**Hand-over note: sand-field test rover**

I visited a research institute that runs an indoor sand field. Its group tests software that finds rocks and craters under low side light, and needs a wheeled rover to carry the sensors. They want five a year, for themselves and partner labs.

**Driving**
- At least 0.8 m/s, turning on the spot, and 20 degree slopes with payload.
- Clears rocks 80 mm high.
- The sand is dry, 0.3 to 0.6 mm grain, and gets everywhere.
- 24 V on board, 1.9 hours at 300 W, charged in place.

**Size**
- Passes a 750 mm gate; at most 1.1 m long and 1.0 m high.
- 45 kg with its instruments. Two people lift it over the field's kerb.

**What it carries**
- Their lidar: 112 mm across, three M5 on a 56 mm circle, free level view all round, with a survey prism above it.
- Their stereo camera (175 x 33 x 32 mm, 1/4-20 thread), 4K camera and time-of-flight camera, 0.5 to 0.7 m up, set by hand from level to 15 degrees down.
- Two floodlights, a signal tower and a computer.
- 10 kg of further payload on M5 bolts at 40 mm pitch.
- The instruments must come off as one unit for bench work.

**Safety**
- A stop button on board and a wireless stop, both two-channel. A stop must hold the rover on the slope, leave the computer running and need a reset by hand.
- It must still be possible to push it when the battery is flat.

**Cost**
They have 12,000 euros for each rover, without instruments and computer.

**Our side**
We have turning, milling, sheet metal, welding, sawing and printing in house. Our regular suppliers do castings, mouldings, extrusions, spinning, gears, rubber, coating, heat treatment and circuit boards.

# The design

## What slope and spin ask of a wheel

I expect 52 kg for the rover, which is over the target, and add 10 kg of payload: 62 kg, or 608 N.

- **Climb:** 20 degrees takes 208 N, and rolling in sand about 0.15 x 571 = 86 N. With the payload at the tail I count three quarters of the weight on the rear wheels. On 300 mm tyres each needs 294 x 0.75 / 2 x 0.15 = 16.5 Nm.
- **Spin:** 152 N a wheel x 0.7 friction x 240/272 x 0.15 m = 14 Nm.
- **Rock:** one wheel may briefly carry all 608 N.
- **Jolts:** I assume 3 g for everything mounted on the body.

## Turning without steering gear

| Choice | Options | Decision |
|---|---|---|
| Steering | steered wheels; skid steering | Skid. Turning on the spot with steered wheels takes extra pivots and drives, which the price doesn't allow. |
| Drive | one motor a side with chains; one a wheel | One a wheel. A side's single motor would need 28 Nm to spin, plus chains and tensioners. |
| Body | profile frame with cladding; folded tub | Tub. Cladding has a joint to seal at every edge; the tub's floor and walls are one sheet. |
| Wheel support | suspension; rigid | Rigid, for cost. Only the tyres give, so a wheel can unload on rough ground; whether the other three then climb 20 degrees is still to be worked out. |

A 544 mm track on a 480 mm wheelbase keeps the scrubbing lever short.

## Four equal drives across a narrow body

Each motor gives 0.48 Nm at 3,000 rpm. Through 50:1 at 85% that is 20.4 Nm, and 30.6 Nm at the driver's current limit. The wheel turns at 60 rpm, or 0.94 m/s.

A drive reaches 204.5 mm in from its wall. The body is 416 mm wide, so two opposite encoders clear each other by 7 mm.

A spring-applied 0.8 Nm brake sits on each motor. It holds at least 40 Nm at the wheel; the slope asks 208 x 0.75 / 2 x 0.15 = 11.7 Nm. When it drops at speed, the shaft can see 0.8 x 50 / 0.85 = 47 Nm, within the jaw coupling's 60 Nm rating. Its clamped hubs grip about 39 Nm and their keys bear the rest. The gearbox's maker must still confirm that it takes 47 Nm.

Two 6004 bearings stand 35 mm apart, and the wheel's middle is 26 mm outside the outer one. With 608 N on one wheel the outer bearing carries 608 x 61/35 = 1,060 N. If that wheel also scrubs sideways, about 430 N (0.7 x 608) at the tyre's 150 mm radius adds 430 x 150/35 = 1,840 N. Such a bearing takes about 5 kN at rest.

## Keeping sand out

A lip seal runs on the axle's hardened collar. The hub's skirt overlaps the housing's nose by 8.5 mm with a 1 mm gap. That gap passes grains, so it only sheds the bulk and the lip does the sealing. An O-ring closes each flange. Foam closes the end panels and deck, and sealant the tub's relief slits.

## Instruments that lift off together

Instruments, lamps and computer stand on one 4 mm deck, held by 18 screws. The deck's five sockets, the stop and reset buttons and the aerial sit on ledges of the cross members and look up through holes in it. With five differently coded plugs pulled, the deck lifts off.

Four slotted posts carry the lidar. Its window lies at 724 to 760 mm, above the left floodlight's top at 673 mm. Under 3 g, the 2 kg at the mast's top and the camera head's 1.2 kg give 59 N x 0.4 m + 35 N x 0.19 m = 30 Nm, or about 190 N in the screws of two posts.

The 4K camera sits 546 mm up and the stereo camera 602 mm. They tilt together in a folded cradle. The camera modules are screwed to a finned aluminium back, which I estimate stays 20 K above the air at 15 W.

## Making five a year

Five rovers don't repay moulds or casting patterns. The rim's spinning mandrel is the main special tool, and two equal halves make each rim, so one mandrel serves all.

| Pieces | Material | Process | What it asks of the shape |
|---|---|---|---|
| Tub, panels, beams, shelves, brackets, white box | 5052 | laser, brake | one thickness each, reliefs where folds meet |
| Deck, wall doublers | 5052 | laser | flat |
| Bearing housing, motor adapter, hub | 6061 | turned, then milled | fits that must run true cut in one chucking |
| Axle | C45 | turned, hardened, ground | steps that fall away from the collar |
| Rim halves | 5052 | spun | even wall, round bends |
| Mast, rails, lamp posts, sensor beam | 6063 slotted profile | sawn | square ends, fittings in slots |
| Mast pedestal, sensor back | 6061 | milled | cut from two sides; the pedestal's front threads in a jig |
| Sensor housing, stereo plate | PA12 | powder printed | the housing's back left open |
| Bumpers | S355 tube | bent, sleeves welded in | one radius |
| Seals | foam | laser | flat |

Gearmotors, couplings, tyres, battery, drivers, safety relay and sensors are bought.

## Power, stopping and cables

The pack holds 24 V x 30 Ah. With 80% of it used, 720 x 0.8 / 300 = 1.9 hours. It lies between the axles, low down.

The stop button and wireless stop lie in both channels of a safety relay. It cuts the contactor, the drivers' torque and the brakes' supply, while the computer's branch stays live. Only the reset button brings it back. A separate small battery lifts the brakes while a rear button is held, so the rover can be pushed with its pack flat.

No cable crosses a driven joint. The camera leads have slack for the tilt.

## Putting it together and getting back in

1. Rivet the cross members, doublers and beams into the tub; fit the floor units, battery and pillars.
2. Bring each gearmotor in through an open end and hold it with two screws. Push the bearing unit in from outside and bolt through.
3. Fit the shelves and harness, then the end panels, bumpers and wheels.
4. Build the deck on the bench and screw it down.

A worn bearing unit comes out from outside, after its wheel and hub; the gearmotor stays on the wall.

## Check against the brief

| Target | Verdict |
|---|---|
| 0.8 m/s | Met by calculation: 0.94 m/s |
| 20 degrees, turn on the spot | Met by calculation with all four wheels on the ground: 16.5 and 14 Nm against 20.4; to be tested in the sand |
| 80 mm rocks | Met on hard ground: 93 mm under the lowest screw heads. To be tested in sand, where the wheels may sink by 13 mm at most |
| 24 V, 1.9 h at 300 W, charged in place | Met with a new pack: it takes 570 of the 720 Wh, and the charge socket is at the tail. How many cycles the pack keeps 570 Wh for is an open question to its supplier |
| 750 mm gate | Met: 644 mm over the tyres, about 675 mm with the cable loop at the right rear |
| 1.1 m long, 1.0 m high | Met: 913 and 876 mm |
| 45 kg | **Missed:** about 52 kg estimated, 26 kg for each carrier. At least 7 kg must come out of the deck, wheels, drives and the body other than its bumper beams before release, which costs stiffness and spare torque. How much each can give is still to be worked out, and the model has none of these savings |
| Lifted by two | Not shown yet; to be tested at 3 times the loaded weight before release. They lift it by the bumpers, and a stumble can ask the 3 g I assume for jolts. I estimate that beams of 3 mm sheet would yield at 1.8 times the loaded weight; the 4 mm ones stand 1.8 x (4/3)² = 3.2 times. That is too near 3 for an estimate: the web round the posts must be calculated properly, and stiffened if it falls short. Four rivets hold each end of a beam: at 3 times the worst carries 0.8 kN, where one of a pair would carry 2.1 kN. Such a rivet shears at about 1.5 kN |
| Lidar's level view | Met; the left floodlight shades beams more than about 15 degrees down |
| Camera height and tilt | Met: 546 and 602 mm, 0 to 15 degrees |
| 10 kg payload, M5 at 40 mm | Met: 12 clear holes at the deck's tail, beside the wireless stop. At 3 g the deck there sees 294 N x 0.085 m = 25 Nm, about 80 MPa over the holes' 120 mm; 5052-H32 yields at about 190 MPa |
| Floodlights, signal tower, computer, prism | Met: all have their places on the deck and mast, but the prism needs an M8 thread in the lidar's top, which I have yet to ask the group about |
| Instruments off as one | Met: 18 screws, five plugs |
| Sand | To be tested |
| Stops, hold, reset, pushing | Met by the circuit and by calculation; to be tested on each rover |
| 12,000 euros | Not costed; bought parts and our hours must be priced before release. Rigid wheels, skid steering, four equal drives, sheet and slotted profile serve it |

The bumpers are the other weak spot. At full speed the loaded rover carries 0.5 x 62 x 0.94² = 27 J, and I estimate that a push on a bumper's end marks the panel from about 660 N and bends the tube at about 940 N. They guard against knocks at creeping speed, not a crash. That stays open: they need padding that absorbs the 27 J, or the group must agree to drive slower near walls.

design.py (build123d, millimetres) builds the pieces and their assembly, and ends with product, the parts list, where each made piece names the folder of its shop programs. Its other words: bodies: what moves as one, the first standing still; joins: how the copies of a body hold; joints: a tree, each at 0 in the pose drawn; stops: copies that meet at the end of a range; couples: gears, screws, belts and cables; rolls: how it runs on the floor; cables: drawn only; order: each copy with the way it comes from, and how far; show: about six seconds of the product at work; along: threaded on before the wire is fixed; carries: the load of its use; yearly: how many are made in a year; spec: the ratings, loads, sizes and flows of such a product; drives: what moves each axis; tools: tool points with their payload; unit: two parts of one bought reducer or screw. Part 1 of 5:

FILE: design.py
"""Lunar exploration test rover: a skid-steered four-wheel base with a sensor deck.

x points to the rover's left, y to its rear and z up; the origin is on the floor between the wheels.
"""
import math

from build123d import *


# ---------------------------------------------------------------- general
PITCH = {3: 0.5, 4: 0.7, 5: 0.8, 6: 1, 8: 1.25}  # metric coarse threads
CLEAR = {3: 3.4, 4: 4.5, 5: 5.5, 6: 6.6, 8: 9}  # clearance holes
CLINCH = {4: (5.4, 7.9, 2), 5: (6.4, 8.7, 2), 6: (8.7, 11, 4)}  # self-clinching nuts: shank, body, height
RIVET_HOLE, RIVET_NUT_HOLE = 4.2, 7
WASHER_T = 1  # captive lock washers
THIN, THIN_R = 1.5, 2  # light sheet and its inside bend radius
THICK, THICK_R = 3, 4  # structural sheet and its inside bend radius
THIN_BEND, THICK_BEND = THIN + THIN_R, THICK + THICK_R
FLANGED = {5: (8, 5.4, 11.8, 1), 6: (10, 6.6, 14.2, 1.1), 8: (13, 8.1, 18, 1.2)}  # DIN 6921 bolts: across flats, head, flange, its edge
LEAD_IN = 0.5  # chamfer on bores, spigots and shaft ends
SPIGOT_PLAY = 0.3  # of a turned spigot in a laser-cut hole
FOAM_T, FOAM_SQUEEZED = 1.5, 1  # seals of the white box and the sensor housing
DEVICE_D, DEVICE_HOLE = 22, 22.3  # threaded neck of the switches, sockets and aerial, and their panel hole
UNIT_TAP, EAR_T = 10, 2  # bought units: depth of their M4 holes, thickness of their ears

# ---------------------------------------------------------------- wheels
TYRE_D, TYRE_W = 300, 100
TRACK, WHEELBASE = 544, 480
AXLE_Z = TYRE_D / 2
TREAD_BLOCKS, TREAD_GROOVE, TREAD_DEPTH = 24, 5, 6
TREAD_RIBS = (9.5, 28.5)  # grooves between the five rows of blocks, from the tyre's middle
BEAD_D, BEAD_W, RIM_D = 152, 70, 176  # 6 inch split rim
RIM_T, RIM_R, RIM_BORE = 2.5, 5, 44.4
RIM_BOLT_CIRCLE, WHEEL_BOLT_CIRCLE = 120, 70  # six M6 close the rim against 2 bar, four M8 hold it to the hub
VALVE_D, VALVE_Z = 10.5, 17  # hole for the bent valve TR87
BAND_W, BAND_T = 50, 0.5  # rim band

# ---------------------------------------------------------------- body
WALL_X = 208  # half the width
NOSE_Y = 380  # half the length; the tail mirrors the nose
FLOOR_Z, NOSE_LOW, NOSE_HIGH, NOSE_TOP = 100, 148, 218, 328
SLOPE = 40
RIM_Z, BAY_Y = 347, 222  # the raised opening that the deck closes
FLANGE_W, FLANGE_BACK, SLIT = 32, 6, 1  # the tub's inward flanges: width, set-back from each corner, relief
LIP_Y = 291  # end of the panels' lip under the floor
PANEL_SCREW_X, PANEL_SCREW_FIRST, PANEL_SCREW_STEP = 191, 22, 60
TAB_SCREW_Y = 232
LIP_SCREW_STEP, LIP_SCREW_Y = 90, 298
PANEL_FOAM, PANEL_GAP = 5, 3  # closed-cell foam all round each end panel; its squeeze of 2 fills the 1.3 wedge at the ends of the tub's bends
FLAT_FOAM = 4  # under the floor and round the bumper posts, where both faces are flat
PANEL_DEPTH = THIN + PANEL_GAP + THICK  # from a panel's face to the back of the flange or floor behind it
LIMITER_D = {3: 4.2, 4: 7.1}  # self-clinching standoffs, which the panels are screwed hard against
STRIP_W, SIDE_SEAL_W, FLOOR_SEAL_W = 16, 12, 8  # the upper seal also covers the reliefs at its cross member's tabs
FLOOR_SEAL_Y, SEAL_BUTT = 306, 0.5  # the floor seal's middle, and how far the seals' ends press into what they meet
MEMBER_T, MEMBER_H, MEMBER_LIP, MEMBER_TAB = 2, 50, 16, 28  # cross members
MEMBER_BEND = MEMBER_T + THIN_R
LEDGE_X, LEDGE_Y, LEDGE_R = 74, 136, 5  # inner corner of the two ledges on each member's top flange
DEVICE_X, DEVICE_Y, LEDGE_SCREW_Y = (102, 152), 172, 147  # sockets and buttons on the ledges, which stay when the deck comes off
MEMBER_RIVET_Y, MEMBER_RIVET_Z = 205, (310, 326)
BEAM_Z, BEAM_H, BEAM_LIP, BEAM_TAB = 183, 58, 22, 34  # bumper beams behind nose and tail
BEAM_T = 4  # a stumble while the rover is carried asks 3 times its loaded weight
BEAM_BEND, BEAM_DEPTH = BEAM_T + THICK_R, THIN + PANEL_GAP + BEAM_T  # depth: from a panel's face to the back of the beam
BEAM_RIVET_Y, BEAM_RIVET_STEPS = 357, (12, 22)  # four at each end of a beam
BEAM_RELIEF = 2  # radius at the corners where a beam's lips and tabs meet
BADGE_W, BADGE_H, BADGE_T, BADGE_DOWN = 180, 120, 0.5, 104
FRAME_W, FRAME_H, FRAME_BORDER = 192, 64, (12, 6, 14)  # border: sides, top, bottom
FRAME_SCREW_STEP = 28
BUMPER_D, BUMPER_WALL, BUMPER_W, PLUG_T = 22, 1.5, 566, 3
BUMPER_Y, BUMPER_Z = -438, 194  # the tail has the same bumper, and two people carry the rover by the pair
BUMPER_SWEEP, BUMPER_R, BUMPER_END = 12, 66, 64  # angle, radius and length of the ends, to leave a finger 25 mm to the tyres
POST_X, POST_D = 109, 24
POST_SPIGOT, POST_SEAL = (18, THIN + PANEL_GAP), (32, 32, 8)  # it passes the panel and a foam pad, and stands on the beam
SLEEVE_D, SLEEVE_WALL, SLEEVE_L, SLEEVE_HOLE = 12, 2.5, 25, 12.2  # welded through the tube, so that the bolts cannot crush it
SWITCH_X, CHARGE_X, SWITCH_DOWN = 106, -106, 114  # on the rear panel's slope, with the brake release between them
CHARGE_HOLE, CHARGE_DEPTH = 20.2, 15
STUD_X, STUD_D, STUD_DEPTH = 12, 14, 42  # the main switch's terminals
BUTTON_DEPTH, BUTTON_TRAVEL = 30, 2

# ---------------------------------------------------------------- wheel drive: z runs outward along the axle from the wall's outer face
DOUBLER_L, DOUBLER_H, DOUBLER_T, DOUBLER_RIVETS = 118, 85, 6, 102
PILOT_D, PILOT_L, PILOT_PLAY = 60, 10, 0.04
PILOT_RECESS = (57, 4.5)  # the coupling's hub turns in it
WALL_HOLE = 60.4
ADAPTER_SPIGOT = (64, 4)  # centres the gearmotor in the doubler
KEEPER_CIRCLE, KEEPER_WAY = 78, 8.5  # two screws keep the gearmotor on the wall without its bearing unit, whose flange clears their heads
FLANGE_D, FLANGE_T, BOLT_CIRCLE = 90, 8, 77
BEARING_BORE, BEARING_D, BEARING_W, BEARING_RING = 20, 42, 12, 27  # ball bearing 6004-2RS
OUTER_BEARING, BEARING_SPAN = 32, 35
INNER_BEARING = OUTER_BEARING - BEARING_SPAN
SHOULDER, SHOULDER_BORE = OUTER_BEARING + BEARING_W, 36
HOUSING_END, HOUSING_D, HOUSING_NOSE_D = 55, 50, 48
SEAL_BORE, SEAL_D, SEAL_W = 25, 40, 7  # rotary shaft seal DIN 3760
BORE_CLIP = (44.5, 1.85, 1.75)  # DIN 472 for 42: groove diameter, groove width, ring thickness
SHAFT_CLIP = (19, 1.3, 1.2)  # DIN 471 for 20: groove diameter, groove width, ring thickness
O_RING_BORE, O_RING_CORD, O_GROOVE_W, O_GROOVE_DEPTH = 62, 2, 2.7, 1.5
O_GROOVE_R = (O_RING_BORE + O_RING_CORD) / 2
SEAT_D = BEARING_BORE + 0.01  # k5
STUB_D, STUB_SHOULDER, STUB_L, SLIP = 14, -6.5, 23, 0.02
HUB_SHOULDER, HUB_SEAT_L, AXLE_TAP = HOUSING_END + 1, 31, 24
HUB_KEY, STUB_KEY = (6, 25, 3.5, 2.8), (5, 20, 3, 2.3)  # DIN 6885: width, length, depth in the shaft, depth in the hub
KEY_IN = 11  # from each shaft's shoulder to its key's middle
HUB_KEY_Z, STUB_KEY_Z = HUB_SHOULDER + HUB_SEAT_L / 2, STUB_SHOULDER - KEY_IN
SPACER_D, SPACER_BORE, SPACER_L = 25, 20.2, BEARING_SPAN - BEARING_W
COUPLING_D, COUPLING_L, COUPLING_HUB = 55, 54, 18  # jaw coupling size 24 with short clamping hubs
JAWS, JAW_ANGLE, JAW_ROOT, SPIDER_W, SPIDER_BORE = 4, 27, 32, 14, 27
PINCH_SLIT, PINCH_ARM, PINCH_SEAT, PINCH_WAY = 2, 18, 8, 11  # each hub's slit; its screw from the axis and its head from the slit; the head's way
WHEEL_Z = TRACK / 2 - WALL_X
HUB_L, HUB_D, HUB_FLANGE_D, HUB_FLANGE_T = 32, 44, 88, 12
HUB_PILOT_L, HUB_NOSE_D, HUB_FLATS = 9, 34, 66  # its flange is squared between the bolts
HUB_FACE = WHEEL_Z - RIM_T - HUB_SHOULDER
SKIRT_D, SKIRT_BORE, SKIRT_L = 56, 50, 3
CAP_D, CAP_T = 32, 5  # it spans the hub's bore under an M8 screw tightened to 23 N m
GEAR_SHOULDER = 9  # of the gearhead's shaft, ahead of its face
ADAPTER_FACE, GEARHEAD_FACE = -THICK - DOUBLER_T, STUB_SHOULDER - COUPLING_L - GEAR_SHOULDER
ADAPTER_L = ADAPTER_FACE - GEARHEAD_FACE
ADAPTER_D, ADAPTER_FLANGE_T, ADAPTER_WEB = 66, 10, 8
ADAPTER_COUNTERBORE, ADAPTER_GRIP = 9, 3  # the gearhead's screws lie sunk in the web, clear of the coupling
GEAR_PILOT, GEAR_BOLT_CIRCLE, GEAR_TAP = 40, 52, 10  # the gearhead's mounting face
GEAR_D, GEAR_L, RATIO = 62, 48, 50
GEAR_SHAFT_L, GEAR_KEY_Z = GEAR_SHOULDER + STUB_L, GEAR_SHOULDER + KEY_IN
MOTOR_D, MOTOR_L, MOTOR_SHAFT, ROTOR_D, STACK_L = 76, 46, 8, 41, 18
BRAKE_D, BRAKE_L, BRAKE_CIRCLE, ENCODER_D, ENCODER_L = 56, 29, 48, 36, 12
MOTOR_BACK = -GEAR_L - MOTOR_L
BRAKE_BACK = MOTOR_BACK - BRAKE_L
MOTOR_LEAD = (MOTOR_D / 2 + 4, 0, -GEAR_L - 8)  # where the leads leave
BRAKE_LEAD = (BRAKE_D / 2 + 2, 0, MOTOR_BACK - 18)
ENCODER_LEAD = (ENCODER_D / 2 + 3, 0, BRAKE_BACK - ENCODER_L / 2)

# ---------------------------------------------------------------- inside the tub
INSIDE_Z = FLOOR_Z + THICK
BATTERY = (270, 160, 150)
POLE_X, POLE_H = 100, 18
PAD_T, PAD_SQUEEZED = 8, 5.5  # takes up the case's tolerance
BATTERY_Z = INSIDE_Z + THIN + PAD_SQUEEZED
TRAY_L, TRAY_W, TRAY_H, TRAY_WINDOW, TRAY_STOP = 344, 166, 25, (210, 100), 60
STRAP_W, STRAP_Y, STRAP_SCREW_X = 25, 50, 156
SHELF_L, SHELF_W, SHELF_LIP, SHELF_Y, SHELF_Z = 340, 140, 14, 235, 215
PILLAR_D, PILLAR_X, PILLAR_Y, PILLAR_TAP = 10, 154, (176, 284), 14
PILLAR_SPIGOT, PILLAR_EDGE = (7, 1.5), 0.3  # centres it in the floor
PILLAR_L = SHELF_Z - THIN - INSIDE_Z
DRIVER, DRIVER_Y, DRIVER_HOLES = (100, 76, 32), 140, (84, 60)
CONVERTER, CONVERTER_X = (40, 80, 28), (-136, -92, -48)  # 19 V, 12 V, 5 V
IMU, IMU_AT = (28, 36, 14), (3, 25)
RADIO, RADIO_AT = (26, 46, 15), (3, -35)
FUSE_HOLDER, FUSE_HOLDER_X = (24, 70, 26), -130
CHARGE_FUSE, CHARGE_FUSE_X = (18, 60, 24), -158
CONTACTOR, CONTACTOR_X = (50, 60, 55), -86
CUT_OFF, CUT_OFF_X = (30, 70, 28), -41  # low-voltage cut-off
FUSE_BLOCK, FUSE_BLOCK_X = (64, 80, 32), 13
TERMINALS, TERMINALS_X, WAYS = (90, 50, 42), 98, 8
FUSED_WAYS = (6, 7, 8)  # of the terminal rail: rear driver, front driver, shunt regulator
BLADE_FUSE, BLADE, BLADE_STEP = (5, 19, 12), (0.65, 5.2, 6.5), 9.3  # ISO 8820-3 type C: body, blades and their distance
TERMINAL_Z = 17  # height of the wire entries above the shelf
RELAY, CLAMP, JUNCTION = (22.5, 100, 90), (41, 94, 35), (30, 90, 25)  # safety relay, shunt regulator, the brakes' junction box
RELEASE_CELLS, CELL_FEET = (38, 88, 40), (98, 10)  # the brake release's own battery; distance and width of its feet
FLOOR_UNIT_X, FLOOR_UNIT_Y = 125, 138  # these four stand beside the drivers
CLAMP_AT = (149, -147)  # the shunt regulator lies crosswise, 46 from the battery
BOARD, BOARD_X, BOARD_HOLES, STANDOFF_L = (120, 80, 1.6), 92, (110, 70), 10
BOARD_HOLE = 3.2
BOARD_SOCKETS = {"supply": (-40, 32), "drivers": (-26, 32), "stop": (-12, 32), "payload": (18, 32), "computer": (40, 32),
                 "inertial": (-53, 12), "radio": (-53, -12), "brakes": (53, 0)}
PLUG_GRIP = 0.02  # a side
SIGNAL_PLUG, POWER_PLUG = (12, 8, 7, 12), (18, 10, 9, 14)  # width, height, length inside and outside the socket
FEED_PLUG = (13, 6, 7, 12)  # 12 V: too wide for a signal socket, and its socket too low for a signal plug

# ---------------------------------------------------------------- deck and what stands on it
DECK_W, DECK_FRONT, DECK_REAR, DECK_T = 508, -400, 360, 4
GASKET_T, GASKET_SQUEEZED = 1.5, 1  # the rivet nuts' heads limit the squeeze
DECK_Z = RIM_Z + GASKET_SQUEEZED + DECK_T
GRID_AT, GRID_STEP, GRID_HOLES = (80, 290), 40, (7, 3)  # for M5 bolts and nuts of further payload
DECK_WINDOW, DECK_WINDOW_X, DECK_WINDOW_Y = (100, 94, 10), (-174, -58, 58), -333  # lighten the overhang ahead of the mast
DRIVER_WAY = 9  # holes over the panels' top screws
DECK_SCREW_X, DECK_SCREW_STEP, DECK_SCREW_Y = 190, 95, 205
PROFILE, SLOT_W, SLOT_LIP, SLOT_INSIDE, SLOT_DEPTH, PROFILE_CORE = 20, 6.2, 1.6, 11, 6, 4.2  # 20 x 20 profile with slot 6
PROFILE_TAP = 16
RAIL_X, RAIL_L, RAIL_SCREW_STEP = (DECK_W - PROFILE) / 2, DECK_REAR - DECK_FRONT, 180
BRACKET, BRACKET_T, BRACKET_HOLE = 28, 3, 18  # corner bracket of the profile system
MAST_X, MAST_Y, MAST_HALF, MAST_TOP = 50, -205, 40, 675
MAST_FRONT = MAST_Y - MAST_HALF - PROFILE / 2
MAST_L, TIE_L = MAST_TOP - DECK_Z, 2 * MAST_X - PROFILE
PEDESTAL, PEDESTAL_T, PEDESTAL_R = 120, 22, 4
POCKETS, POCKET_DEPTH, POCKET_R = ((76, 108), (108, 52)), 14, 7  # a cross between the four posts
SPARE_X, SPARE_TAP = (-48, 0, 48), 8  # three screws in the pedestal's front fill the threads for further fittings
TIE_SCREW_X = (6, 17)  # two more, with their slot nuts, wait in the front tie
LIDAR_D, LIDAR_BASE, LIDAR_WINDOW_D, LIDAR_WINDOW = 112, 27, 104, 36
LIDAR_CAP, LIDAR_BOSS_D, LIDAR_BOSS = 30, 84, 38
LIDAR_BOLT_CIRCLE, LIDAR_DOWELS, DOWEL_D, DOWEL_HOLE = 56, ((-22, 20), (22, 20)), 4, 3.98
LIDAR_LEAD = (0, LIDAR_D / 2 + 10, 11)
LIDAR_Z = MAST_TOP + PEDESTAL_T
DISC_D, DISC_H, DISC_BAND, DISC_FOOT_D, DISC_TOP_D = 122, 43, (12, 24), 110, 88
DISC_PLAY, DISC_HOLLOW = 0.3, (116, 9, 27)  # its play on the lidar; diameter and ends of the hollow in its band
DISC_Z = LIDAR_Z + LIDAR_BASE + LIDAR_WINDOW
PRISM_H, PRISM_D, PRISM_TOP_D, PRISM_GLASS = 73, 62, 48, (18, 52)
PRISM_SLOT = (4, 12)  # the sighting slot across its cap: width, depth
PRISM_STUD = 16
BOX_W, BOX_H, BOX_Z = 220, 120, 421
BOX_DEPTH, BOX_LIP, BOX_SCREW_Y, BOX_SCREW_Z = 57, 26, -16, 36
BACK_H, BACK_SCREW_Z, BOX_SEAL_W = BOX_H - 2 * (THIN + FOAM_SQUEEZED), (-39, 49), 10
GROMMET_HOLE, GROMMET_X, GROMMET_Z = 25, (-82, -20, 20, 82), -39
LEAD_D, LEAD_X = 6, 4.5  # each grommet closes round two such cables, so far from its middle
BOX_UNIT, BOX_UNIT_X, BOX_UNIT_Z, BOX_ENTRY = (94, 30, 38), 52, 26, 27  # lidar interface and terminal block
SENSOR_BEAM_L, SENSOR_BEAM_Z, BRACKET_SCREW_X = 200, 495, 70
BEAM_COUNTERBORE = 11  # down to the profile's core
HEAD_W, HEAD_H, HEAD_FRONT, HEAD_BACK = 200, 68, 33, 28  # sensor housing, about its tilt axis
HEAD_Y, HEAD_Z, HEAD_WALL, HEAD_FACE = -295, 546, 3, 4
HEAD_LOCK, HEAD_TILT, HEAD_SCREWS = 20, 15, (186, 54)  # it is set from level to 15 degrees down
CRADLE_FRONT = 8  # the bracket's floor ends so far ahead of the tilt axis
DEPTH_X, DEPTH_WINDOW, CAMERA_X, CAMERA_WINDOW = -48, 44, 27, 38
EMITTER_X, EMITTER_Z, EMITTER_WINDOW, PILOT_LAMP_X = 81, 14, (12, 7), 60
DEPTH_SOCKET_X, MODULE_SCREW_Z, PLUG_WAY = 17, 14, (10, 15, 2)
SINK = (HEAD_W - 1, HEAD_H - 1, 2)  # the housing's finned back: width, height, corner radius
FIN_T, FIN_H, FIN_X = 2.5, 35, (-87, -75, -24, -13, -2, 9, 20, 64, 75, 87)  # and one at each end; the gaps pass the mast's posts, the plugs and the screws
DEPTH_CELLS = 3  # the square window is divided so many times each way
DEPTH_CASE, EMITTER_CASE = (46, 46), (16, 42)
STEREO, STEREO_X, STEREO_Y, STEREO_PAD, STEREO_BASELINE = (175, 33, 32), 20, -17, 6, 120
STEREO_LAMP = (39, 2)  # its pilot lamp, from the middle of its front
STEREO_PIN_X, TRIPOD_D, TRIPOD_PITCH = 15, 6.35, 1.27  # 1/4-20 camera thread
STEREO_SEAT, STEREO_FENCE = (60, 13, 41), (5, 5)  # its plate: width, reach to front and rear; the fence that keeps it from swivelling
PLATE_SCREW, BOSS_D, BOSS_L, TRIPOD_WELL = (20, 33), 11, 9, (11, 7)  # the plate's screws, their bosses and the well for the camera screw's head
LAMP_POST_X, LAMP_POST_Y, LAMP_POST_L = 223, -266, 198
LAMP, LAMP_TAP = (78, 60, 76), 14
YOKE_W, YOKE_LEG, YOKE_PIVOT, YOKE_LOW_Z = 92, 30, 85, 480
YOKE_T, YOKE_FOOT_X, YOKE_SCREW_Z, YOKE_ACCESS = 4, 33, (22, 37), 11
TOWER_AT, TOWER_D, TOWER_BASE_D, TOWER_FOOT_D = (176, -340), 62, 86, 96
TOWER_FOOT, TOWER_BASE, TOWER_TIER, TOWER_CAP = 22, 85, 37, 20
TOWER_LEAD_Z, TOWER_SEAM = 75, (1.5, 4)  # depth and height of the neck at the top of each tier
TOWER_BOLT_CIRCLE, TOWER_ROD = 70, 4
COMPUTER, COMPUTER_AT, COMPUTER_FEET, BUFFER = (240, 200, 95), (-58, 15), (200, 230), 15
ROUTER, ROUTER_AT, ROUTER_HOLES = (150, 100, 45), (-130, 292), (120, 70)
ROUTER_WINDOW = (104, 80)  # lets air at the router's underside
STOP_ENTRY = -39
DEVICE_WAY, STOP_WAY = 32, 42  # the deck's holes round sockets and buttons
SOCKET_H, SOCKET_DEPTH, ROUND_PLUG_L = 12, 14, 30
CODES = {"19 V": (2, 60), "12 V": (3, 120), "payload": (7, 180), "CAN": (4, 240), "wireless stop": (6, 300)}  # deck sockets: contacts, angle of the coding key
SHELL_D, SHELL_BORE, SHELL_L, SHELL_KEY_H, SHELL_KEYS = 15, 12, 9, 1.2, (3, 1.5)  # a round plug's shell, and the widths of its main and coding key
CONTACT_CIRCLE, CONTACT_D, CONTACT_L = 7.5, 1.5, 6  # the pins lie back in the shell, so the keys meet first
RECEIVER, RECEIVER_AT = (60, 85, 34), (0, 290)  # wireless stop
AERIAL_D, AERIAL_H = 28, 40  # of the radio in the tub
COIL_AT, COIL_R, COIL_TURNS, COIL_SLANT = (-271, 400, 353), 47, 3, 40  # spare cable behind the right rear corner
LOOP_AT, LOOP_R = (-280, 372, 356), (71, 60)
CLIP_Z, CLIP_CABLE = (480, 600), (14, 0, 4)  # P-clips behind the mast, and where their cable runs
COIL_CLIP_Y = 320  # a third on the right rail keeps the coil off the tyre

# ---------------------------------------------------------------- helpers
EAST, WEST, REAR, FRONT, UP, DOWN = (1, 0, 0), (-1, 0, 0), (0, 1, 0), (0, -1, 0), (0, 0, 1), (0, 0, -1)
SIDES = (-1, 1)
ON, UNDER = (Align.CENTER, Align.CENTER, Align.MIN), (Align.CENTER, Align.CENTER, Align.MAX)
FLIP, ABOUT = Rot(180, 0, 0), Rot(0, 0, 180)


def at(point, z=UP, x=None):
    """A place whose z axis points out of the face that it lies on."""
    return Plane(point, x_dir=x, z_dir=z).location


def lifted(places, height):
    return [p * Pos(0, 0, height) for p in places]


def behind(places, depth):
    """The same places on the far side of a wall, looking the other way."""
    return [p * Pos(0, 0, -depth) * FLIP for p in places]


def within(parents, places):
    return [parent * p for parent in parents for p in places]


def ring(circle, count, start=0, z=0):
    return [Rot(0, 0, start + 360 * k / count) * Pos(circle / 2, 0, z) for k in range(count)]


def grid(size, z=0):
    return [Pos(i * size[0] / 2, j * size[1] / 2, z) for i in SIDES for j in SIDES]


def pair(unit):
    """The two fixing holes on the centre line of a small unit."""
    return [Pos(0, j * (unit[1] / 2 - 10)) for j in SIDES]


def inset(points, distance):
    """A polyline moved to its left."""
    points = [Vector(p) for p in points]
    lefts = [Vector(a.Y - b.Y, b.X - a.X).normalized() for a, b in zip(points, points[1:])]
    return [p + (a + b) * (distance / (1 + a.dot(b))) for p, a, b in zip(points, lefts[:1] + lefts, lefts + lefts[-1:])]


def folded(points, t, r):
    """The section of a sheet that lies to the left of a polyline, bent to the inside radius r."""
    face, back = inset(points, 0), inset(points, t)
    with BuildSketch() as section:
        with BuildLine():
            Polyline(*face, *back[::-1], close=True)
        make_face()
        for k in range(1, len(face) - 1):
            left = (face[k] - face[k - 1]).cross(face[k + 1] - face[k]).Z > 0
            for corner, outside in ((face[k], left), (back[k], not left)):
                fillet(section.vertices().sort_by_distance(corner)[0], r + t if outside else r)
    return section.sketch


def flange(corner, inward, way, length, t, r):
    """The section of a square flange. corner: on the outer mould line; inward: into the plate; way: along the flange."""
    plane = Plane(corner, x_dir=inward, z_dir=Vector(inward).cross(Vector(way)))
    return plane * folded([(0, length), (0, 0), (r + t + 1, 0)], t, r)


def half_section(points):
    """A closed outline of (radius, z), to be revolved about z."""
    with BuildSketch(Plane.XZ) as section:
        with BuildLine():
            Polyline(*points, close=True)
        make_face()
    return section.sketch


def rims(part, *circles):
    """The round edges about z at the given (diameter, z)."""
    return [e for e in part.edges().filter_by(GeomType.CIRCLE)
            if any(abs(e.radius - d / 2) < 1e-3 and (e.arc_center - Vector(0, 0, z)).length < 1e-3 for d, z in circles)]


def keyed(plug, over=0):
    """The outline of a plug; one cut corner keys it."""
    w, h = plug[0] / 2 + over, plug[1] / 2 + over
    with BuildSketch() as outline:
        Polygon((-w, -h), (w, -h), (w, h - 2), (w - 2, h), (-w, h), align=None)
    return outline.sketch


def coded(angle, over=0):
    """The outline of a round plug's shell: the main key, and a narrower one at its circuit's own angle."""
    with BuildSketch() as outline:
        Circle(SHELL_D / 2 + over)
        for turn, width in zip((0, angle), SHELL_KEYS):
            with Locations(Rot(0, 0, turn)):
                Rectangle(SHELL_D / 2 + SHELL_KEY_H + over, width + 2 * over, align=(Align.MIN, Align.CENTER))
    return outline.sketch


def profile_section():
    half, neck = PROFILE / 2, PROFILE / 2 - SLOT_LIP
    slot = [(half, SLOT_W / 2), (neck, SLOT_W / 2), (neck, SLOT_INSIDE / 2), (neck - 1.7, SLOT_INSIDE / 2), (half - SLOT_DEPTH, 2.8)]
    with BuildSketch() as section:
        RectangleRounded(PROFILE, PROFILE, 1.5)
        with PolarLocations(0, 4):
            Polygon(*slot, *[(u, -v) for u, v in slot[::-1]], align=None, mode=Mode.SUBTRACT)
        Circle(PROFILE_CORE / 2, mode=Mode.SUBTRACT)
    return section.sketch


# ---------------------------------------------------------------- places
# The outer face of the nose in (y, z), from its top flange round to the lip under the floor
RUN, LIP_Z = 1 / math.tan(math.radians(SLOPE)), FLOOR_Z - PANEL_GAP - THIN
NOSE_LINE = [(-BAY_Y - PANEL_GAP, NOSE_TOP), (-NOSE_Y + (NOSE_TOP - NOSE_HIGH) * RUN, NOSE_TOP), (-NOSE_Y, NOSE_HIGH), (-NOSE_Y, NOSE_LOW),
             (-NOSE_Y + (NOSE_LOW - LIP_Z) * RUN, LIP_Z), (-LIP_Y, LIP_Z)]


def on_nose(facet, along, x=0):
    """A place on one facet of the nose, so far down from the facet's upper edge."""
    a, b = (Vector(0, *p) for p in NOSE_LINE[facet:facet + 2])
    way = (b - a).normalized()
    return at(a + way * along + Vector(x, 0, 0), way.cross(Vector(EAST)), EAST)


CHIN = (NOSE_LOW - LIP_Z) / math.sin(math.radians(SLOPE))
TAB_SCREWS = [Pos(s * PANEL_SCREW_X, -TAB_SCREW_Y) for s in SIDES]
PANEL_SCREWS = (lifted(TAB_SCREWS, NOSE_TOP)
                + [on_nose(1, PANEL_SCREW_FIRST + k * PANEL_SCREW_STEP, s * PANEL_SCREW_X) for s in SIDES for k in range(3)]
                + [on_nose(3, CHIN / 2, s * PANEL_SCREW_X) for s in SIDES]
                + [at((k * LIP_SCREW_STEP, -LIP_SCREW_Y, LIP_Z), DOWN) for k in range(-2, 3)])
ENDS = [Location(), ABOUT]  # front and rear
PANEL_NUTS = lifted(within(ENDS, PANEL_SCREWS), -PANEL_DEPTH)
BADGE_PLACE = on_nose(1, BADGE_DOWN)
FRAME_PLACE = at((0, -NOSE_Y, BEAM_Z), FRONT, EAST)
FRAME_HOLES = grid((FRAME_W - FRAME_BORDER[0], FRAME_SCREW_STEP))
FRAME_SCREWS = lifted(within([FRAME_PLACE], FRAME_HOLES), THIN)
POSTS = [at((s * POST_X, -NOSE_Y, BUMPER_Z), FRONT, EAST) for s in SIDES]
POST_L = -NOSE_Y - BUMPER_Y - SLEEVE_L / 2
BUMPER_POSTS, BUMPERS = within(ENDS, POSTS), within(ENDS, [Pos(0, BUMPER_Y, BUMPER_Z)])
SWITCH_PLACE, RELEASE_PLACE, CHARGE_PLACE = (ABOUT * on_nose(1, SWITCH_DOWN, -x) for x in (SWITCH_X, 0, CHARGE_X))
STRIP_PLACE = at((0, -BAY_Y, NOSE_TOP - THIN - PANEL_GAP + STRIP_W / 2), FRONT, EAST)
SIDE_SEALS = [at((s * (WALL_X - SIDE_SEAL_W / 2) - SIDE_SEAL_W / 2, 0, 0), EAST, REAR) for s in SIDES]
FLOOR_SEAL_PLACE = Pos(0, -FLOOR_SEAL_Y, LIP_Z + THIN)
MEMBER_RIVETS = [at((s * WALL_X, -MEMBER_RIVET_Y, z), (s, 0, 0)) for s in SIDES for z in MEMBER_RIVET_Z]
BEAM_RIVETS = [at((s * WALL_X, i * BEAM_RIVET_STEPS[0] / 2 - BEAM_RIVET_Y, BEAM_Z + j * BEAM_RIVET_STEPS[1] / 2), (s, 0, 0))
               for s in SIDES for i in SIDES for j in SIDES]
BEAM_PLACE, MEMBER_PLACE = Pos(0, -NOSE_Y + THIN + PANEL_GAP, BEAM_Z), Pos(0, -BAY_Y, RIM_Z)
DEVICE_HOLES = [Pos(x, -DEVICE_Y) for x in sorted(s * x for s in SIDES for x in DEVICE_X)]
DEVICES = dict(zip(("19 V", "12 V", "payload", "CAN", "stop button", "reset", "aerial", "wireless stop"), lifted(within(ENDS, DEVICE_HOLES), RIM_Z)))
DECK_SOCKETS, DECK_PLUGS = ({name: DEVICES[name] * Pos(0, 0, z) for name in CODES} for z in (0, SOCKET_H))

CORNERS = {"front right": (-1, -1), "front left": (1, -1), "rear right": (-1, 1), "rear left": (1, 1)}
DRIVES = [at((s * WALL_X, f * WHEELBASE / 2, AXLE_Z), (s, 0, 0), (0, -f, 0)) for s, f in CORNERS.values()]  # x looks at the tub's middle
GEARMOTORS, WHEELS = lifted(DRIVES, GEARHEAD_FACE), lifted(DRIVES, WHEEL_Z)
HOUSING_HOLES, GEAR_HOLES = ring(BOLT_CIRCLE, 6), ring(GEAR_BOLT_CIRCLE, 4, 45)
KEEPER_HOLES = ring(KEEPER_CIRCLE, 2, 30)
WHEEL_HOLES, RIM_HOLES = ring(WHEEL_BOLT_CIRCLE, 4, 45), ring(RIM_BOLT_CIRCLE, 6, 30)
DOUBLER_HOLES = [Pos(i * DOUBLER_RIVETS / 2, 0) for i in SIDES]
HUB_KEY_SEAT = at((BEARING_BORE / 2 - HUB_KEY[2], 0, HUB_KEY_Z), EAST, UP)
STUB_KEY_SEAT = at((STUB_D / 2 - STUB_KEY[2], 0, STUB_KEY_Z), EAST, UP)
GEAR_KEY_SEAT = at((STUB_D / 2 - STUB_KEY[2], 0, GEAR_KEY_Z), EAST, UP)
COUPLING_HUBS = [Pos(0, 0, STUB_SHOULDER) * FLIP, Pos(0, 0, STUB_SHOULDER - COUPLING_L)]  # on the axle and on the gearhead
PINCH_SCREW = at((-PINCH_ARM, PINCH_SEAT, COUPLING_HUB / 2), REAR)
PINCH_ACCESS = at((-PINCH_ARM, ADAPTER_D / 2, GEAR_SHOULDER + COUPLING_HUB / 2 - ADAPTER_L), REAR)

STRAP_SCREWS = grid((2 * STRAP_SCREW_X, 2 * STRAP_Y), INSIDE_Z + THIN + THICK)
PILLARS = [Pos(s * PILLAR_X, f * y, INSIDE_Z) for f in SIDES for s in SIDES for y in PILLAR_Y]
CONTROL_SHELF, POWER_SHELF = (Pos(0, f * SHELF_Y, SHELF_Z) for f in SIDES)
DRIVERS = [end * Pos(0, -DRIVER_Y, INSIDE_Z) for end in ENDS]
DRIVER_POWER = [at((s * DRIVER[0] / 2, 5, 18), (s, 0, 0), REAR) for s in SIDES] + [at((0, 25, DRIVER[2]))]  # two motors, supply
DRIVER_SIGNAL = ([at((s * x, 0, DRIVER[2]), UP, REAR) for s in SIDES for x in (38, 21)]  # torque-off line, in or out, and encoder of each side
                 + [at((s * 30, 25, DRIVER[2])) for s in SIDES])  # CAN in and out
RELAY_PLACE, JUNCTION_PLACE, CELLS_PLACE = (Pos(s * FLOOR_UNIT_X, f * FLOOR_UNIT_Y, INSIDE_Z) for s, f in ((1, 1), (-1, 1), (-1, -1)))
CLAMP_PLACE = Pos(*CLAMP_AT, INSIDE_Z) * Rot(0, 0, -90)
CELL_HOLES = [Pos(0, j * CELL_FEET[0] / 2) for j in SIDES]
FLOOR_UNITS = {"Safety relay-1": (RELAY_PLACE, pair(RELAY)), "Shunt regulator-1": (CLAMP_PLACE, pair(CLAMP)),
               "Brake junction-1": (JUNCTION_PLACE, pair(JUNCTION)), "Release battery-1": (CELLS_PLACE, CELL_HOLES)}
FLOOR_HOLES = [place * p for place, holes in FLOOR_UNITS.values() for p in holes]
CONVERTERS = [Pos(x, 0) for x in CONVERTER_X]
BOARD_SCREWS = list(GridLocations(BOARD_HOLES[0] / 2, BOARD_HOLES[1], 3, 2))
BOARD_POSTS = within([Pos(BOARD_X, 0)], BOARD_SCREWS)
BOARD_PLACE = CONTROL_SHELF * Pos(BOARD_X, 0, STANDOFF_L)
CONTROL_HOLES = within(CONVERTERS, pair(CONVERTER)) + within([Pos(*IMU_AT)], pair(IMU)) + within([Pos(*RADIO_AT)], pair(RADIO))
POWER_UNITS = ((CHARGE_FUSE_X, CHARGE_FUSE), (FUSE_HOLDER_X, FUSE_HOLDER), (CONTACTOR_X, CONTACTOR),
               (CUT_OFF_X, CUT_OFF), (FUSE_BLOCK_X, FUSE_BLOCK), (TERMINALS_X, TERMINALS))
POWER_HOLES = [Pos(x, 0) * p for x, unit in POWER_UNITS for p in pair(unit)]
WAY_X = {n: (n - (WAYS + 1) / 2) * TERMINALS[0] / WAYS for n in range(1, WAYS + 1)}
FUSE_SEATS, BLADES = [Pos(WAY_X[n], 0, TERMINALS[2]) for n in FUSED_WAYS], [Pos(0, j * BLADE_STEP / 2) for j in SIDES]
DRIVE_FUSES = within([POWER_SHELF * Pos(TERMINALS_X, 0)], FUSE_SEATS)

DECK = Pos(0, 0, DECK_Z)
GRID = within([Pos(*GRID_AT)], list(GridLocations(GRID_STEP, GRID_STEP, *GRID_HOLES)))
SIDE_SCREWS = [Pos(s * DECK_SCREW_X, k * DECK_SCREW_STEP) for s in SIDES for k in range(-2, 3)]
END_SCREWS = [Pos(s * x, -y) for s in SIDES for x, y in ((DECK_SCREW_STEP, DECK_SCREW_Y), (sum(DEVICE_X) / 2, LEDGE_SCREW_Y))]
DECK_SCREWS = SIDE_SCREWS + within(ENDS, END_SCREWS)
RAILS = [at((s * RAIL_X, DECK_FRONT, DECK_Z + PROFILE / 2), REAR, EAST) for s in SIDES]
RAIL_SCREWS = [at((s * RAIL_X, (DECK_FRONT + DECK_REAR) / 2 + k * RAIL_SCREW_STEP, 0), DOWN, REAR) for s in SIDES for k in range(-2, 3)]
MAST_HOLES = [Pos(s * MAST_X, f * MAST_HALF) for f in SIDES for s in SIDES]
MAST_FEET = within([Pos(0, MAST_Y)], MAST_HOLES)
TIES = [at((-TIE_L / 2, MAST_Y + f * MAST_HALF, MAST_TOP - PROFILE / 2), EAST, REAR) for f in SIDES]
TIE_SEATS = [at((x, MAST_FRONT, MAST_TOP - PROFILE / 2), FRONT, side) for x, side in zip(TIE_SCREW_X, (WEST, EAST))]
GUSSETS = [at((s * TIE_L / 2, MAST_Y + f * MAST_HALF, MAST_TOP - PROFILE), DOWN, (-s, 0, 0)) for f in SIDES for s in SIDES]
BRACKET_FOOT, BRACKET_BACK = at((BRACKET_HOLE, 0, 0), UP, EAST), at((0, 0, BRACKET_HOLE), EAST, UP)
PEDESTAL_PLACE, LIDAR_PLACE = Pos(0, MAST_Y, MAST_TOP), Pos(0, MAST_Y, LIDAR_Z)
SPARE_HOLES = [at((x, -PEDESTAL / 2, PEDESTAL_T / 2), FRONT) for x in SPARE_X]
LIDAR_HOLES = ring(LIDAR_BOLT_CIRCLE, 3, 90)
LAMP_FEET = [Pos(s * LAMP_POST_X, LAMP_POST_Y) for s in SIDES]
LAMP_BRACKETS = [at((s * (LAMP_POST_X - PROFILE / 2), LAMP_POST_Y, 0), UP, (-s, 0, 0)) for s in SIDES]
YOKES = [Pos(-LAMP_POST_X + (PROFILE + YOKE_W) / 2, LAMP_POST_Y, YOKE_LOW_Z), Pos(LAMP_POST_X - YOKE_FOOT_X, LAMP_POST_Y, DECK_Z + LAMP_POST_L)]
YOKE_SEATS = [at((-YOKE_W / 2, 0, z), EAST, UP) for z in YOKE_SCREW_Z]
LAMPS = lifted(YOKES, YOKE_PIVOT)
LAMP_PIVOTS = [at((s * (YOKE_W / 2 - YOKE_T), 0, 0), (s, 0, 0)) for s in SIDES]
TOWER, TOWER_HOLES = Pos(*TOWER_AT), ring(TOWER_BOLT_CIRCLE, 3, 30)
BOX = Pos(0, MAST_FRONT, BOX_Z)
BOX_SCREWS = [at((s * BOX_W / 2, BOX_SCREW_Y, j * BOX_SCREW_Z), (s, 0, 0)) for s in SIDES for j in SIDES]
BACK_SEATS = [at((s * MAST_X, 0, z), FRONT, UP) for s in SIDES for z in BACK_SCREW_Z]
GROMMETS = [at((x, 0, GROMMET_Z), REAR, EAST) for x in GROMMET_X]
BOX_SEALS = [at((0, -BOX_SEAL_W / 2, j * (BOX_H / 2 - THIN)), (0, 0, -j), EAST) for j in SIDES]
BOX_UNITS = [at((s * BOX_UNIT_X, -THIN, BOX_UNIT_Z), FRONT, EAST) for s in SIDES]
BOX_UNIT_HOLES = [Pos(i * 30, 0) for i in SIDES]
INTERFACE_SOCKETS, INTERFACE_FEEDS = ([at((x, -BOX_UNIT[1] / 2, BOX_ENTRY), FRONT, UP) for x in xs] for xs in ((-22, 26), (-38, 38)))  # lidar, Ethernet; 12 V in, out
SENSOR_BEAM = at((-SENSOR_BEAM_L / 2, MAST_FRONT - PROFILE / 2, SENSOR_BEAM_Z), EAST, REAR)
BEAM_SEATS = [at((s * MAST_X, MAST_FRONT, SENSOR_BEAM_Z), FRONT, UP) for s in SIDES]
HEAD = Pos(0, HEAD_Y, HEAD_Z)
CRADLE_DROP = HEAD_Z - SENSOR_BEAM_Z - PROFILE / 2
CRADLE_SEATS = [at((s * BRACKET_SCREW_X, MAST_FRONT - PROFILE / 2 - HEAD_Y, -CRADLE_DROP), UP, EAST) for s in SIDES]
HEAD_PIVOTS = [at((s * HEAD_W / 2, 0, z), (s, 0, 0)) for s in SIDES for z in (0, HEAD_LOCK)]
HEAD_BACK_FACE = at((0, HEAD_BACK, 0), REAR, EAST)
HEAD_CORNERS = within([HEAD_BACK_FACE], grid(HEAD_SCREWS))
MODULES = [at((x, HEAD_BACK, 0), FRONT, EAST) for x in (DEPTH_X, CAMERA_X, -EMITTER_X, EMITTER_X)]
MODULE_HOLES = [Pos(0, j * MODULE_SCREW_Z) for j in SIDES]
MODULE_L = HEAD_FRONT + HEAD_BACK - HEAD_FACE
DEPTH_SUPPLY, DEPTH_SOCKET, CAMERA_SOCKET = (at((x, 0, 0), DOWN, REAR) for x in (-DEPTH_SOCKET_X, DEPTH_SOCKET_X, 0))
SINK_HOLES = within([HEAD_BACK_FACE.inverse()], within(MODULES, MODULE_HOLES))
PLUG_WAY_X = (DEPTH_X - DEPTH_SOCKET_X, DEPTH_X + DEPTH_SOCKET_X, CAMERA_X)
FINS = [(FIN_T - SINK[0]) / 2, *FIN_X, (SINK[0] - FIN_T) / 2]
CHANNELS = [((a + b) / 2, b - a - FIN_T) for a, b in zip(FINS, FINS[1:])]  # between the fins: middle, width
HEAD_INSIDE = at((0, HEAD_FACE - HEAD_FRONT, 0), REAR, EAST)
STEREO_PLACE = Pos(STEREO_X, STEREO_Y, HEAD_H / 2 + STEREO_PAD)
PLATE_HOLES = [Pos(s * PLATE_SCREW[0], PLATE_SCREW[1]) for s in SIDES]
STEREO_SOCKET = at((STEREO_BASELINE / 2, STEREO[1] / 2, STEREO[2] / 2), REAR, EAST)
COMPUTER_PLACE = Pos(*COMPUTER_AT, DECK_Z + BUFFER)
BUFFERS = within([Pos(*COMPUTER_AT)], grid(COMPUTER_FEET))
COMPUTER_POWER = at((-DEVICE_X[1] - COMPUTER_AT[0], -COMPUTER[1] / 2, 48), FRONT, EAST)
COMPUTER_SOCKETS = ([at((x, -COMPUTER[1] / 2, z), FRONT, EAST) for x, z in ((34, 18), (26, 60), (85, 60), (105, 60), (105, 42))]
                    + [at((-10, COMPUTER[1] / 2, 16), REAR, EAST)])  # lidar, depth module, 4K camera, stereo camera, CAN, router
ROUTER_SOCKETS = [at((x, j * ROUTER[1] / 2, BUFFER + 16), (0, j, 0), EAST) for j, x in ((-1, COMPUTER_AT[0] - 10 - ROUTER_AT[0]), (1, -50))]  # computer, wireless stop
RECEIVER_PLACE, RECEIVER_SEATS = DECK * Pos(*RECEIVER_AT), [Pos(i * GRID_STEP, 0) for i in SIDES]
CLIP_SEATS = ([at((-MAST_X, MAST_Y + MAST_HALF + PROFILE / 2, z), REAR, UP) for z in CLIP_Z]
              + [at((-RAIL_X, COIL_CLIP_Y, DECK_Z + PROFILE), UP, FRONT)])
CLIPS = [seat * Rot(0, 0, -90) for seat in CLIP_SEATS]

# ---------------------------------------------------------------- body
def make_tub():
    """Floor and both side walls, folded from one sheet; inward flanges carry the panels and the deck."""
    edge = inset(NOSE_LINE, THIN + PANEL_GAP)
    outline = [Vector(-BAY_Y, RIM_Z - THICK_BEND), Vector(-BAY_Y, edge[0].Y), *edge[1:5]]
    flanges = []  # top tab, upper slope and chin at both ends: middle of the mould line, inward, half the length
    for a, b in ((outline[1] + Vector(FLANGE_BACK - SLIT, 0), edge[1]), (edge[1], edge[2]), (edge[3], edge[4])):
        way, middle = (b - a).normalized(), (a + b) / 2
        flanges += [(Vector(WALL_X, f * middle.X, middle.Y), Vector(0, -f * way.Y, way.X), (b - a).length / 2 - FLANGE_BACK) for f in SIDES]
    floor_l = -edge[4].X - FLANGE_BACK
    with BuildPart() as tub:
        with BuildSketch(Plane.YZ.offset(WALL_X - THICK)) as wall:
            Polygon(*outline, *[Vector(-p.X, p.Y) for p in outline[::-1]], align=None)
            fillet([v for v in wall.vertices() if abs(v.X) > BAY_Y + 1], THIN_R + 1)
        extrude(amount=THICK)
        for corner, inward, half in flanges + [(Vector(WALL_X, 0, FLOOR_Z), Vector(UP), floor_l)]:  # room for the bends, with a slit at each end
            with Locations(at(corner, inward, EAST)):
                Box(2 * THICK, 2 * (half + SLIT), THICK_BEND + 1, align=ON, mode=Mode.SUBTRACT)
        for corner, inward, half in flanges:
            extrude(flange(corner, inward, WEST, FLANGE_W, THICK, THICK_R), half, both=True)
        extrude(flange((WALL_X, 0, RIM_Z), DOWN, WEST, FLANGE_W, THICK, THICK_R), BAY_Y - MEMBER_T, both=True)
        mirror(about=Plane.YZ)
        floor = [(-WALL_X, FLOOR_Z + THICK_BEND + 1), (-WALL_X, FLOOR_Z), (WALL_X, FLOOR_Z), (WALL_X, FLOOR_Z + THICK_BEND + 1)]
        extrude(Plane.XZ * folded(floor, THICK, THICK_R), floor_l, both=True)
        with Locations(*DRIVES):
            Hole(WALL_HOLE / 2, THICK)
        with Locations(*within(DRIVES, HOUSING_HOLES)):
            Hole(CLEAR[6] / 2, THICK)
        with Locations(*within(DRIVES, DOUBLER_HOLES), *within(ENDS, MEMBER_RIVETS + BEAM_RIVETS)):
            Hole(RIVET_HOLE / 2, THICK)
        with Locations(*PANEL_NUTS):
            Hole(LIMITER_D[4] / 2, THICK)
        with Locations(*lifted(SIDE_SCREWS, RIM_Z)):
            Hole(RIVET_NUT_HOLE / 2, THICK)
        with Locations(*lifted(STRAP_SCREWS, -THIN - THICK)):
            Hole(CLINCH[5][0] / 2, THICK)
        with Locations(*PILLARS):
            Hole((PILLAR_SPIGOT[0] + SPIGOT_PLAY) / 2, THICK)
        with Locations(*within(DRIVERS, grid(DRIVER_HOLES)), *FLOOR_HOLES, *within(DRIVES, KEEPER_HOLES)):
            Hole(CLEAR[4] / 2, THICK)
    return tub.part


def make_nose_panel():
    with BuildPart() as panel:
        extrude(Plane.YZ * folded(NOSE_LINE, THIN, THIN_R), WALL_X, both=True)
        with Locations(*PANEL_SCREWS):
            Hole(CLEAR[4] / 2, THIN)
        with Locations(*POSTS):
            Hole((POST_SPIGOT[0] + SPIGOT_PLAY) / 2, THIN)
        with Locations(*within([FRAME_PLACE], FRAME_HOLES)):
            Hole(CLEAR[3] / 2, THIN)
    return panel.part


def make_rear_panel():
    """The nose's shape, with the holes of main switch, brake release and charge socket"""
    with BuildPart() as panel:
        extrude(Plane.YZ * folded(NOSE_LINE, THIN, THIN_R), WALL_X, both=True)
        with Locations(*PANEL_SCREWS):
            Hole(CLEAR[4] / 2, THIN)
        with Locations(*POSTS):
            Hole((POST_SPIGOT[0] + SPIGOT_PLAY) / 2, THIN)
        with Locations(ABOUT * SWITCH_PLACE, ABOUT * RELEASE_PLACE):
            Hole(DEVICE_HOLE / 2, THIN)
        with Locations(ABOUT * CHARGE_PLACE):
            Hole(CHARGE_HOLE / 2, THIN)
    return panel.part


def make_cross_member():
    """A channel that closes each end of the raised opening and ties the walls together; its two ledges carry sockets and buttons"""
    half, wall, bend, ledge = WALL_X - FLANGE_W - 0.5, WALL_X - THICK, MEMBER_BEND, BAY_Y - LEDGE_Y
    low, high = MEMBER_RIVET_Z[0] - RIM_Z - 8, MEMBER_RIVET_Z[1] - RIM_Z + 8
    web = [(half, -bend), (half, -bend - 2), (half + 2, -bend - 2), (half + 2, 0), (wall - 0.5, 0), (wall - 0.5, high + 2),
           (wall - bend - 2, high + 2), (wall - bend - 2, high), (wall - bend, high), (wall - bend, low),
           (half + 2, low), (half + 2, low + 2), (half, low + 2), (half, bend - MEMBER_H)]
    top = [(half, MEMBER_LIP), (half, ledge), (LEDGE_X, ledge), (LEDGE_X, FLANGE_W)]
    with BuildPart() as member:
        with BuildSketch(Plane.XZ):
            Polygon(*web[::-1], *[(-x, z) for x, z in web], align=None)
        extrude(amount=-MEMBER_T)
        extrude(flange((0, 0, 0), DOWN, REAR, MEMBER_LIP, MEMBER_T, THIN_R), half, both=True)
        with BuildSketch() as ledges:
            Polygon(*top, *[(-x, y) for x, y in top[::-1]], align=None)
            fillet([v for v in ledges.vertices() if abs(v.X) < LEDGE_X + 1], LEDGE_R)
        extrude(amount=-MEMBER_T)
        extrude(flange((0, 0, -MEMBER_H), UP, REAR, MEMBER_LIP, MEMBER_T, THIN_R), half, both=True)
        for s in SIDES:
            extrude(flange((s * wall, 0, (low + high) / 2), (-s, 0, 0), REAR, MEMBER_TAB, MEMBER_T, THIN_R), (high - low) / 2, both=True)
        with Locations(*within([MEMBER_PLACE.inverse()], MEMBER_RIVETS)):
            Hole(RIVET_HOLE / 2, THICK + MEMBER_T)
        with Locations(*within([Pos(0, BAY_Y)], END_SCREWS)):
            Hole(RIVET_NUT_HOLE / 2, MEMBER_T)
        with Locations(*within([Pos(0, BAY_Y)], DEVICE_HOLES)):
            Hole(DEVICE_HOLE / 2, MEMBER_T)
    return member.part


def make_panel_seal():
    """Lies on the cross member and both walls' edges; the panel's upper edge presses into it, and the side seals end in its notches"""
    with BuildPart() as seal:
        with BuildSketch():
            Rectangle(2 * WALL_X, STRIP_W)
            with Locations(*[(s * WALL_X, -STRIP_W / 2) for s in SIDES]):
                Rectangle(2 * (SIDE_SEAL_W - SEAL_BUTT), 2 * (PANEL_GAP - SEAL_BUTT), mode=Mode.SUBTRACT)
        extrude(amount=PANEL_FOAM)
    return seal.part


def make_side_seal():
    """Cut to the panel's profile, it runs without a joint from the cross member round all four bends to the lip"""
    line = [(SEAL_BUTT - BAY_Y, NOSE_TOP), *NOSE_LINE[1:]]
    face, back = inset(line, THIN), inset(line, THIN + PANEL_FOAM)
    with BuildPart() as seal:
        with BuildSketch() as profile:
            Polygon(*face, *back[::-1], align=None)
            fillet([profile.vertices().sort_by_distance(corner)[0] for corner in face[1:-1]], THIN_R)
        extrude(amount=SIDE_SEAL_W)
    return seal.part


def make_floor_seal():
    """Closes the lap of the panel's lip under the floor, from one side seal to the other"""
    with BuildPart() as seal:
        with BuildSketch():
            Rectangle(2 * (WALL_X - SIDE_SEAL_W + SEAL_BUTT), FLOOR_SEAL_W)
        extrude(amount=FLAT_FOAM)
    return seal.part


def make_post_seal():
    """Hugs a bumper post's spigot and presses the panel against the post's shoulder"""
    with BuildPart() as seal:
        with BuildSketch():
            RectangleRounded(*POST_SEAL)
        extrude(amount=FLAT_FOAM)
        Hole(POST_SPIGOT[0] / 2)
    return seal.part


def make_bumper_beam():
    """A channel behind each end panel that leads the bumper's blows and the carrying load into the walls; its lips run out to the tabs"""
    wall = WALL_X - THICK
    web = (2 * (wall - BEAM_BEND), BEAM_H - 2 * BEAM_BEND)
    half, tab = (size / 2 - BEAM_RELIEF for size in web)
    here = BEAM_PLACE.inverse()
    with BuildPart() as beam:
        with BuildSketch(Plane.XZ):
            Rectangle(*web)
            with Locations(*grid(web)):
                Circle(BEAM_RELIEF, mode=Mode.SUBTRACT)
        extrude(amount=-BEAM_T)
        for s in SIDES:
            extrude(flange((0, 0, s * BEAM_H / 2), (0, 0, -s), REAR, BEAM_LIP, BEAM_T, THICK_R), half, both=True)
            extrude(flange((s * wall, 0, 0), (-s, 0, 0), REAR, BEAM_TAB, BEAM_T, THICK_R), tab, both=True)
        with Locations(*within([here], BEAM_RIVETS)):
            Hole(RIVET_HOLE / 2, THICK + BEAM_T)
        with Locations(*within([here], POSTS)):
            Hole(CLINCH[6][0] / 2, BEAM_DEPTH)
        with Locations(*within([here * FRAME_PLACE], FRAME_HOLES)):
            Hole(LIMITER_D[3] / 2, BEAM_DEPTH)
    return beam.part


def make_badge():
    with BuildPart() as badge:
        with BuildSketch():
            Ellipse(BADGE_W / 2, BADGE_H / 2)
        extrude(amount=BADGE_T)
    return badge.part


def make_plate_frame():
    side, top, bottom = FRAME_BORDER
    with BuildPart() as frame:
        with BuildSketch():
            RectangleRounded(FRAME_W, FRAME_H, 2)
            with Locations((0, (bottom - top) / 2)):
                RectangleRounded(FRAME_W - 2 * side, FRAME_H - top - bottom, 1, mode=Mode.SUBTRACT)
        extrude(amount=THIN)
        with Locations(*FRAME_HOLES):
            Hole(CLEAR[3] / 2)
    return frame.part


def bumper_line():
    """The corners of the bumper's centre line."""
    reach = BUMPER_END + BUMPER_R * math.tan(math.radians(BUMPER_SWEEP / 2))
    x = BUMPER_W / 2 - BUMPER_D / 2 * math.sin(math.radians(BUMPER_SWEEP)) - PLUG_T * math.cos(math.radians(BUMPER_SWEEP))
    dx, dy = reach * math.cos(math.radians(BUMPER_SWEEP)), reach * math.sin(math.radians(BUMPER_SWEEP))
    return [(-x, dy), (dx - x, 0), (x - dx, 0), (x, dy)]


def make_bumper():
    with BuildPart() as bumper:
        with BuildLine() as path:
            FilletPolyline(*bumper_line(), radius=BUMPER_R)
        with BuildSketch(path.wire() ^ 0):
            Circle(BUMPER_D / 2)
            Circle(BUMPER_D / 2 - BUMPER_WALL, mode=Mode.SUBTRACT)
        sweep()
        with Locations(*[at((s * POST_X, 0, 0), FRONT) for s in SIDES]):
            Hole(SLEEVE_HOLE / 2, BUMPER_D)
    return bumper.part


def make_bumper_sleeve():
    with BuildPart() as sleeve:
        Cylinder(SLEEVE_D / 2, SLEEVE_L, align=ON)
        Hole(SLEEVE_D / 2 - SLEEVE_WALL)
    return sleeve.part


def make_bumper_post():
    with BuildPart() as post:
        Cylinder(POST_D / 2, POST_L, align=ON)
        Cylinder(POST_SPIGOT[0] / 2, POST_SPIGOT[1], align=UNDER)
        chamfer(rims(post.part, (POST_D, 0), (POST_D, POST_L), (POST_SPIGOT[0], -POST_SPIGOT[1])), LEAD_IN)
        Hole(CLEAR[6] / 2)
    return post.part


# ---------------------------------------------------------------- wheel drive
def make_wall_doubler():
    with BuildPart() as doubler:
        with BuildSketch():
            SlotOverall(DOUBLER_L, DOUBLER_H)
        extrude(amount=DOUBLER_T)
        Hole((ADAPTER_SPIGOT[0] + SPIGOT_PLAY) / 2)
        with Locations(*KEEPER_HOLES):
            Hole(CLEAR[4] / 2)
        with Locations(*HOUSING_HOLES):
            Hole(CLEAR[6] / 2)
        with Locations(*DOUBLER_HOLES):
            Hole(RIVET_HOLE / 2)
    return doubler.part


def make_bearing_housing():
    """Both bearings sit in one bore: the outer between shoulder and circlip, the inner free to float."""
    pilot, seal_floor, recess, mouth = PILOT_D - PILOT_PLAY, HOUSING_END - SEAL_W - 1, PILOT_RECESS[0], PILOT_RECESS[1] - PILOT_L
    with BuildPart() as housing:
        revolve(half_section([(BEARING_D / 2, mouth), (recess / 2, mouth), (recess / 2, -PILOT_L),
                              (pilot / 2, -PILOT_L), (pilot / 2, 0), (FLANGE_D / 2, 0), (FLANGE_D / 2, FLANGE_T),
                              (HOUSING_D / 2, FLANGE_T), (HOUSING_D / 2, SHOULDER + 1), (HOUSING_NOSE_D / 2, SHOULDER + 1), (HOUSING_NOSE_D / 2, HOUSING_END),
                              (SEAL_D / 2, HOUSING_END), (SEAL_D / 2, seal_floor), (SHOULDER_BORE / 2, seal_floor),
                              (SHOULDER_BORE / 2, SHOULDER), (BEARING_D / 2, SHOULDER)]), Axis.Z)
        chamfer(rims(housing.part, (BEARING_D, mouth), (pilot, -PILOT_L), (FLANGE_D, 0), (FLANGE_D, FLANGE_T), (HOUSING_D, SHOULDER + 1),
                     (HOUSING_NOSE_D, HOUSING_END), (SEAL_D, HOUSING_END)), LEAD_IN)
        with Locations((0, 0, OUTER_BEARING)):
            Cylinder(BORE_CLIP[0] / 2, BORE_CLIP[1], align=UNDER, mode=Mode.SUBTRACT)
        with BuildSketch():  # groove of the O-ring
            Circle(O_GROOVE_R + O_GROOVE_W / 2)
            Circle(O_GROOVE_R - O_GROOVE_W / 2, mode=Mode.SUBTRACT)
        extrude(amount=O_GROOVE_DEPTH, mode=Mode.SUBTRACT)
        with Locations(*HOUSING_HOLES):
            Hole(CLEAR[6] / 2, FLANGE_T)
        with Locations(*KEEPER_HOLES):
            Hole(KEEPER_WAY / 2, FLANGE_T)
    return housing.part
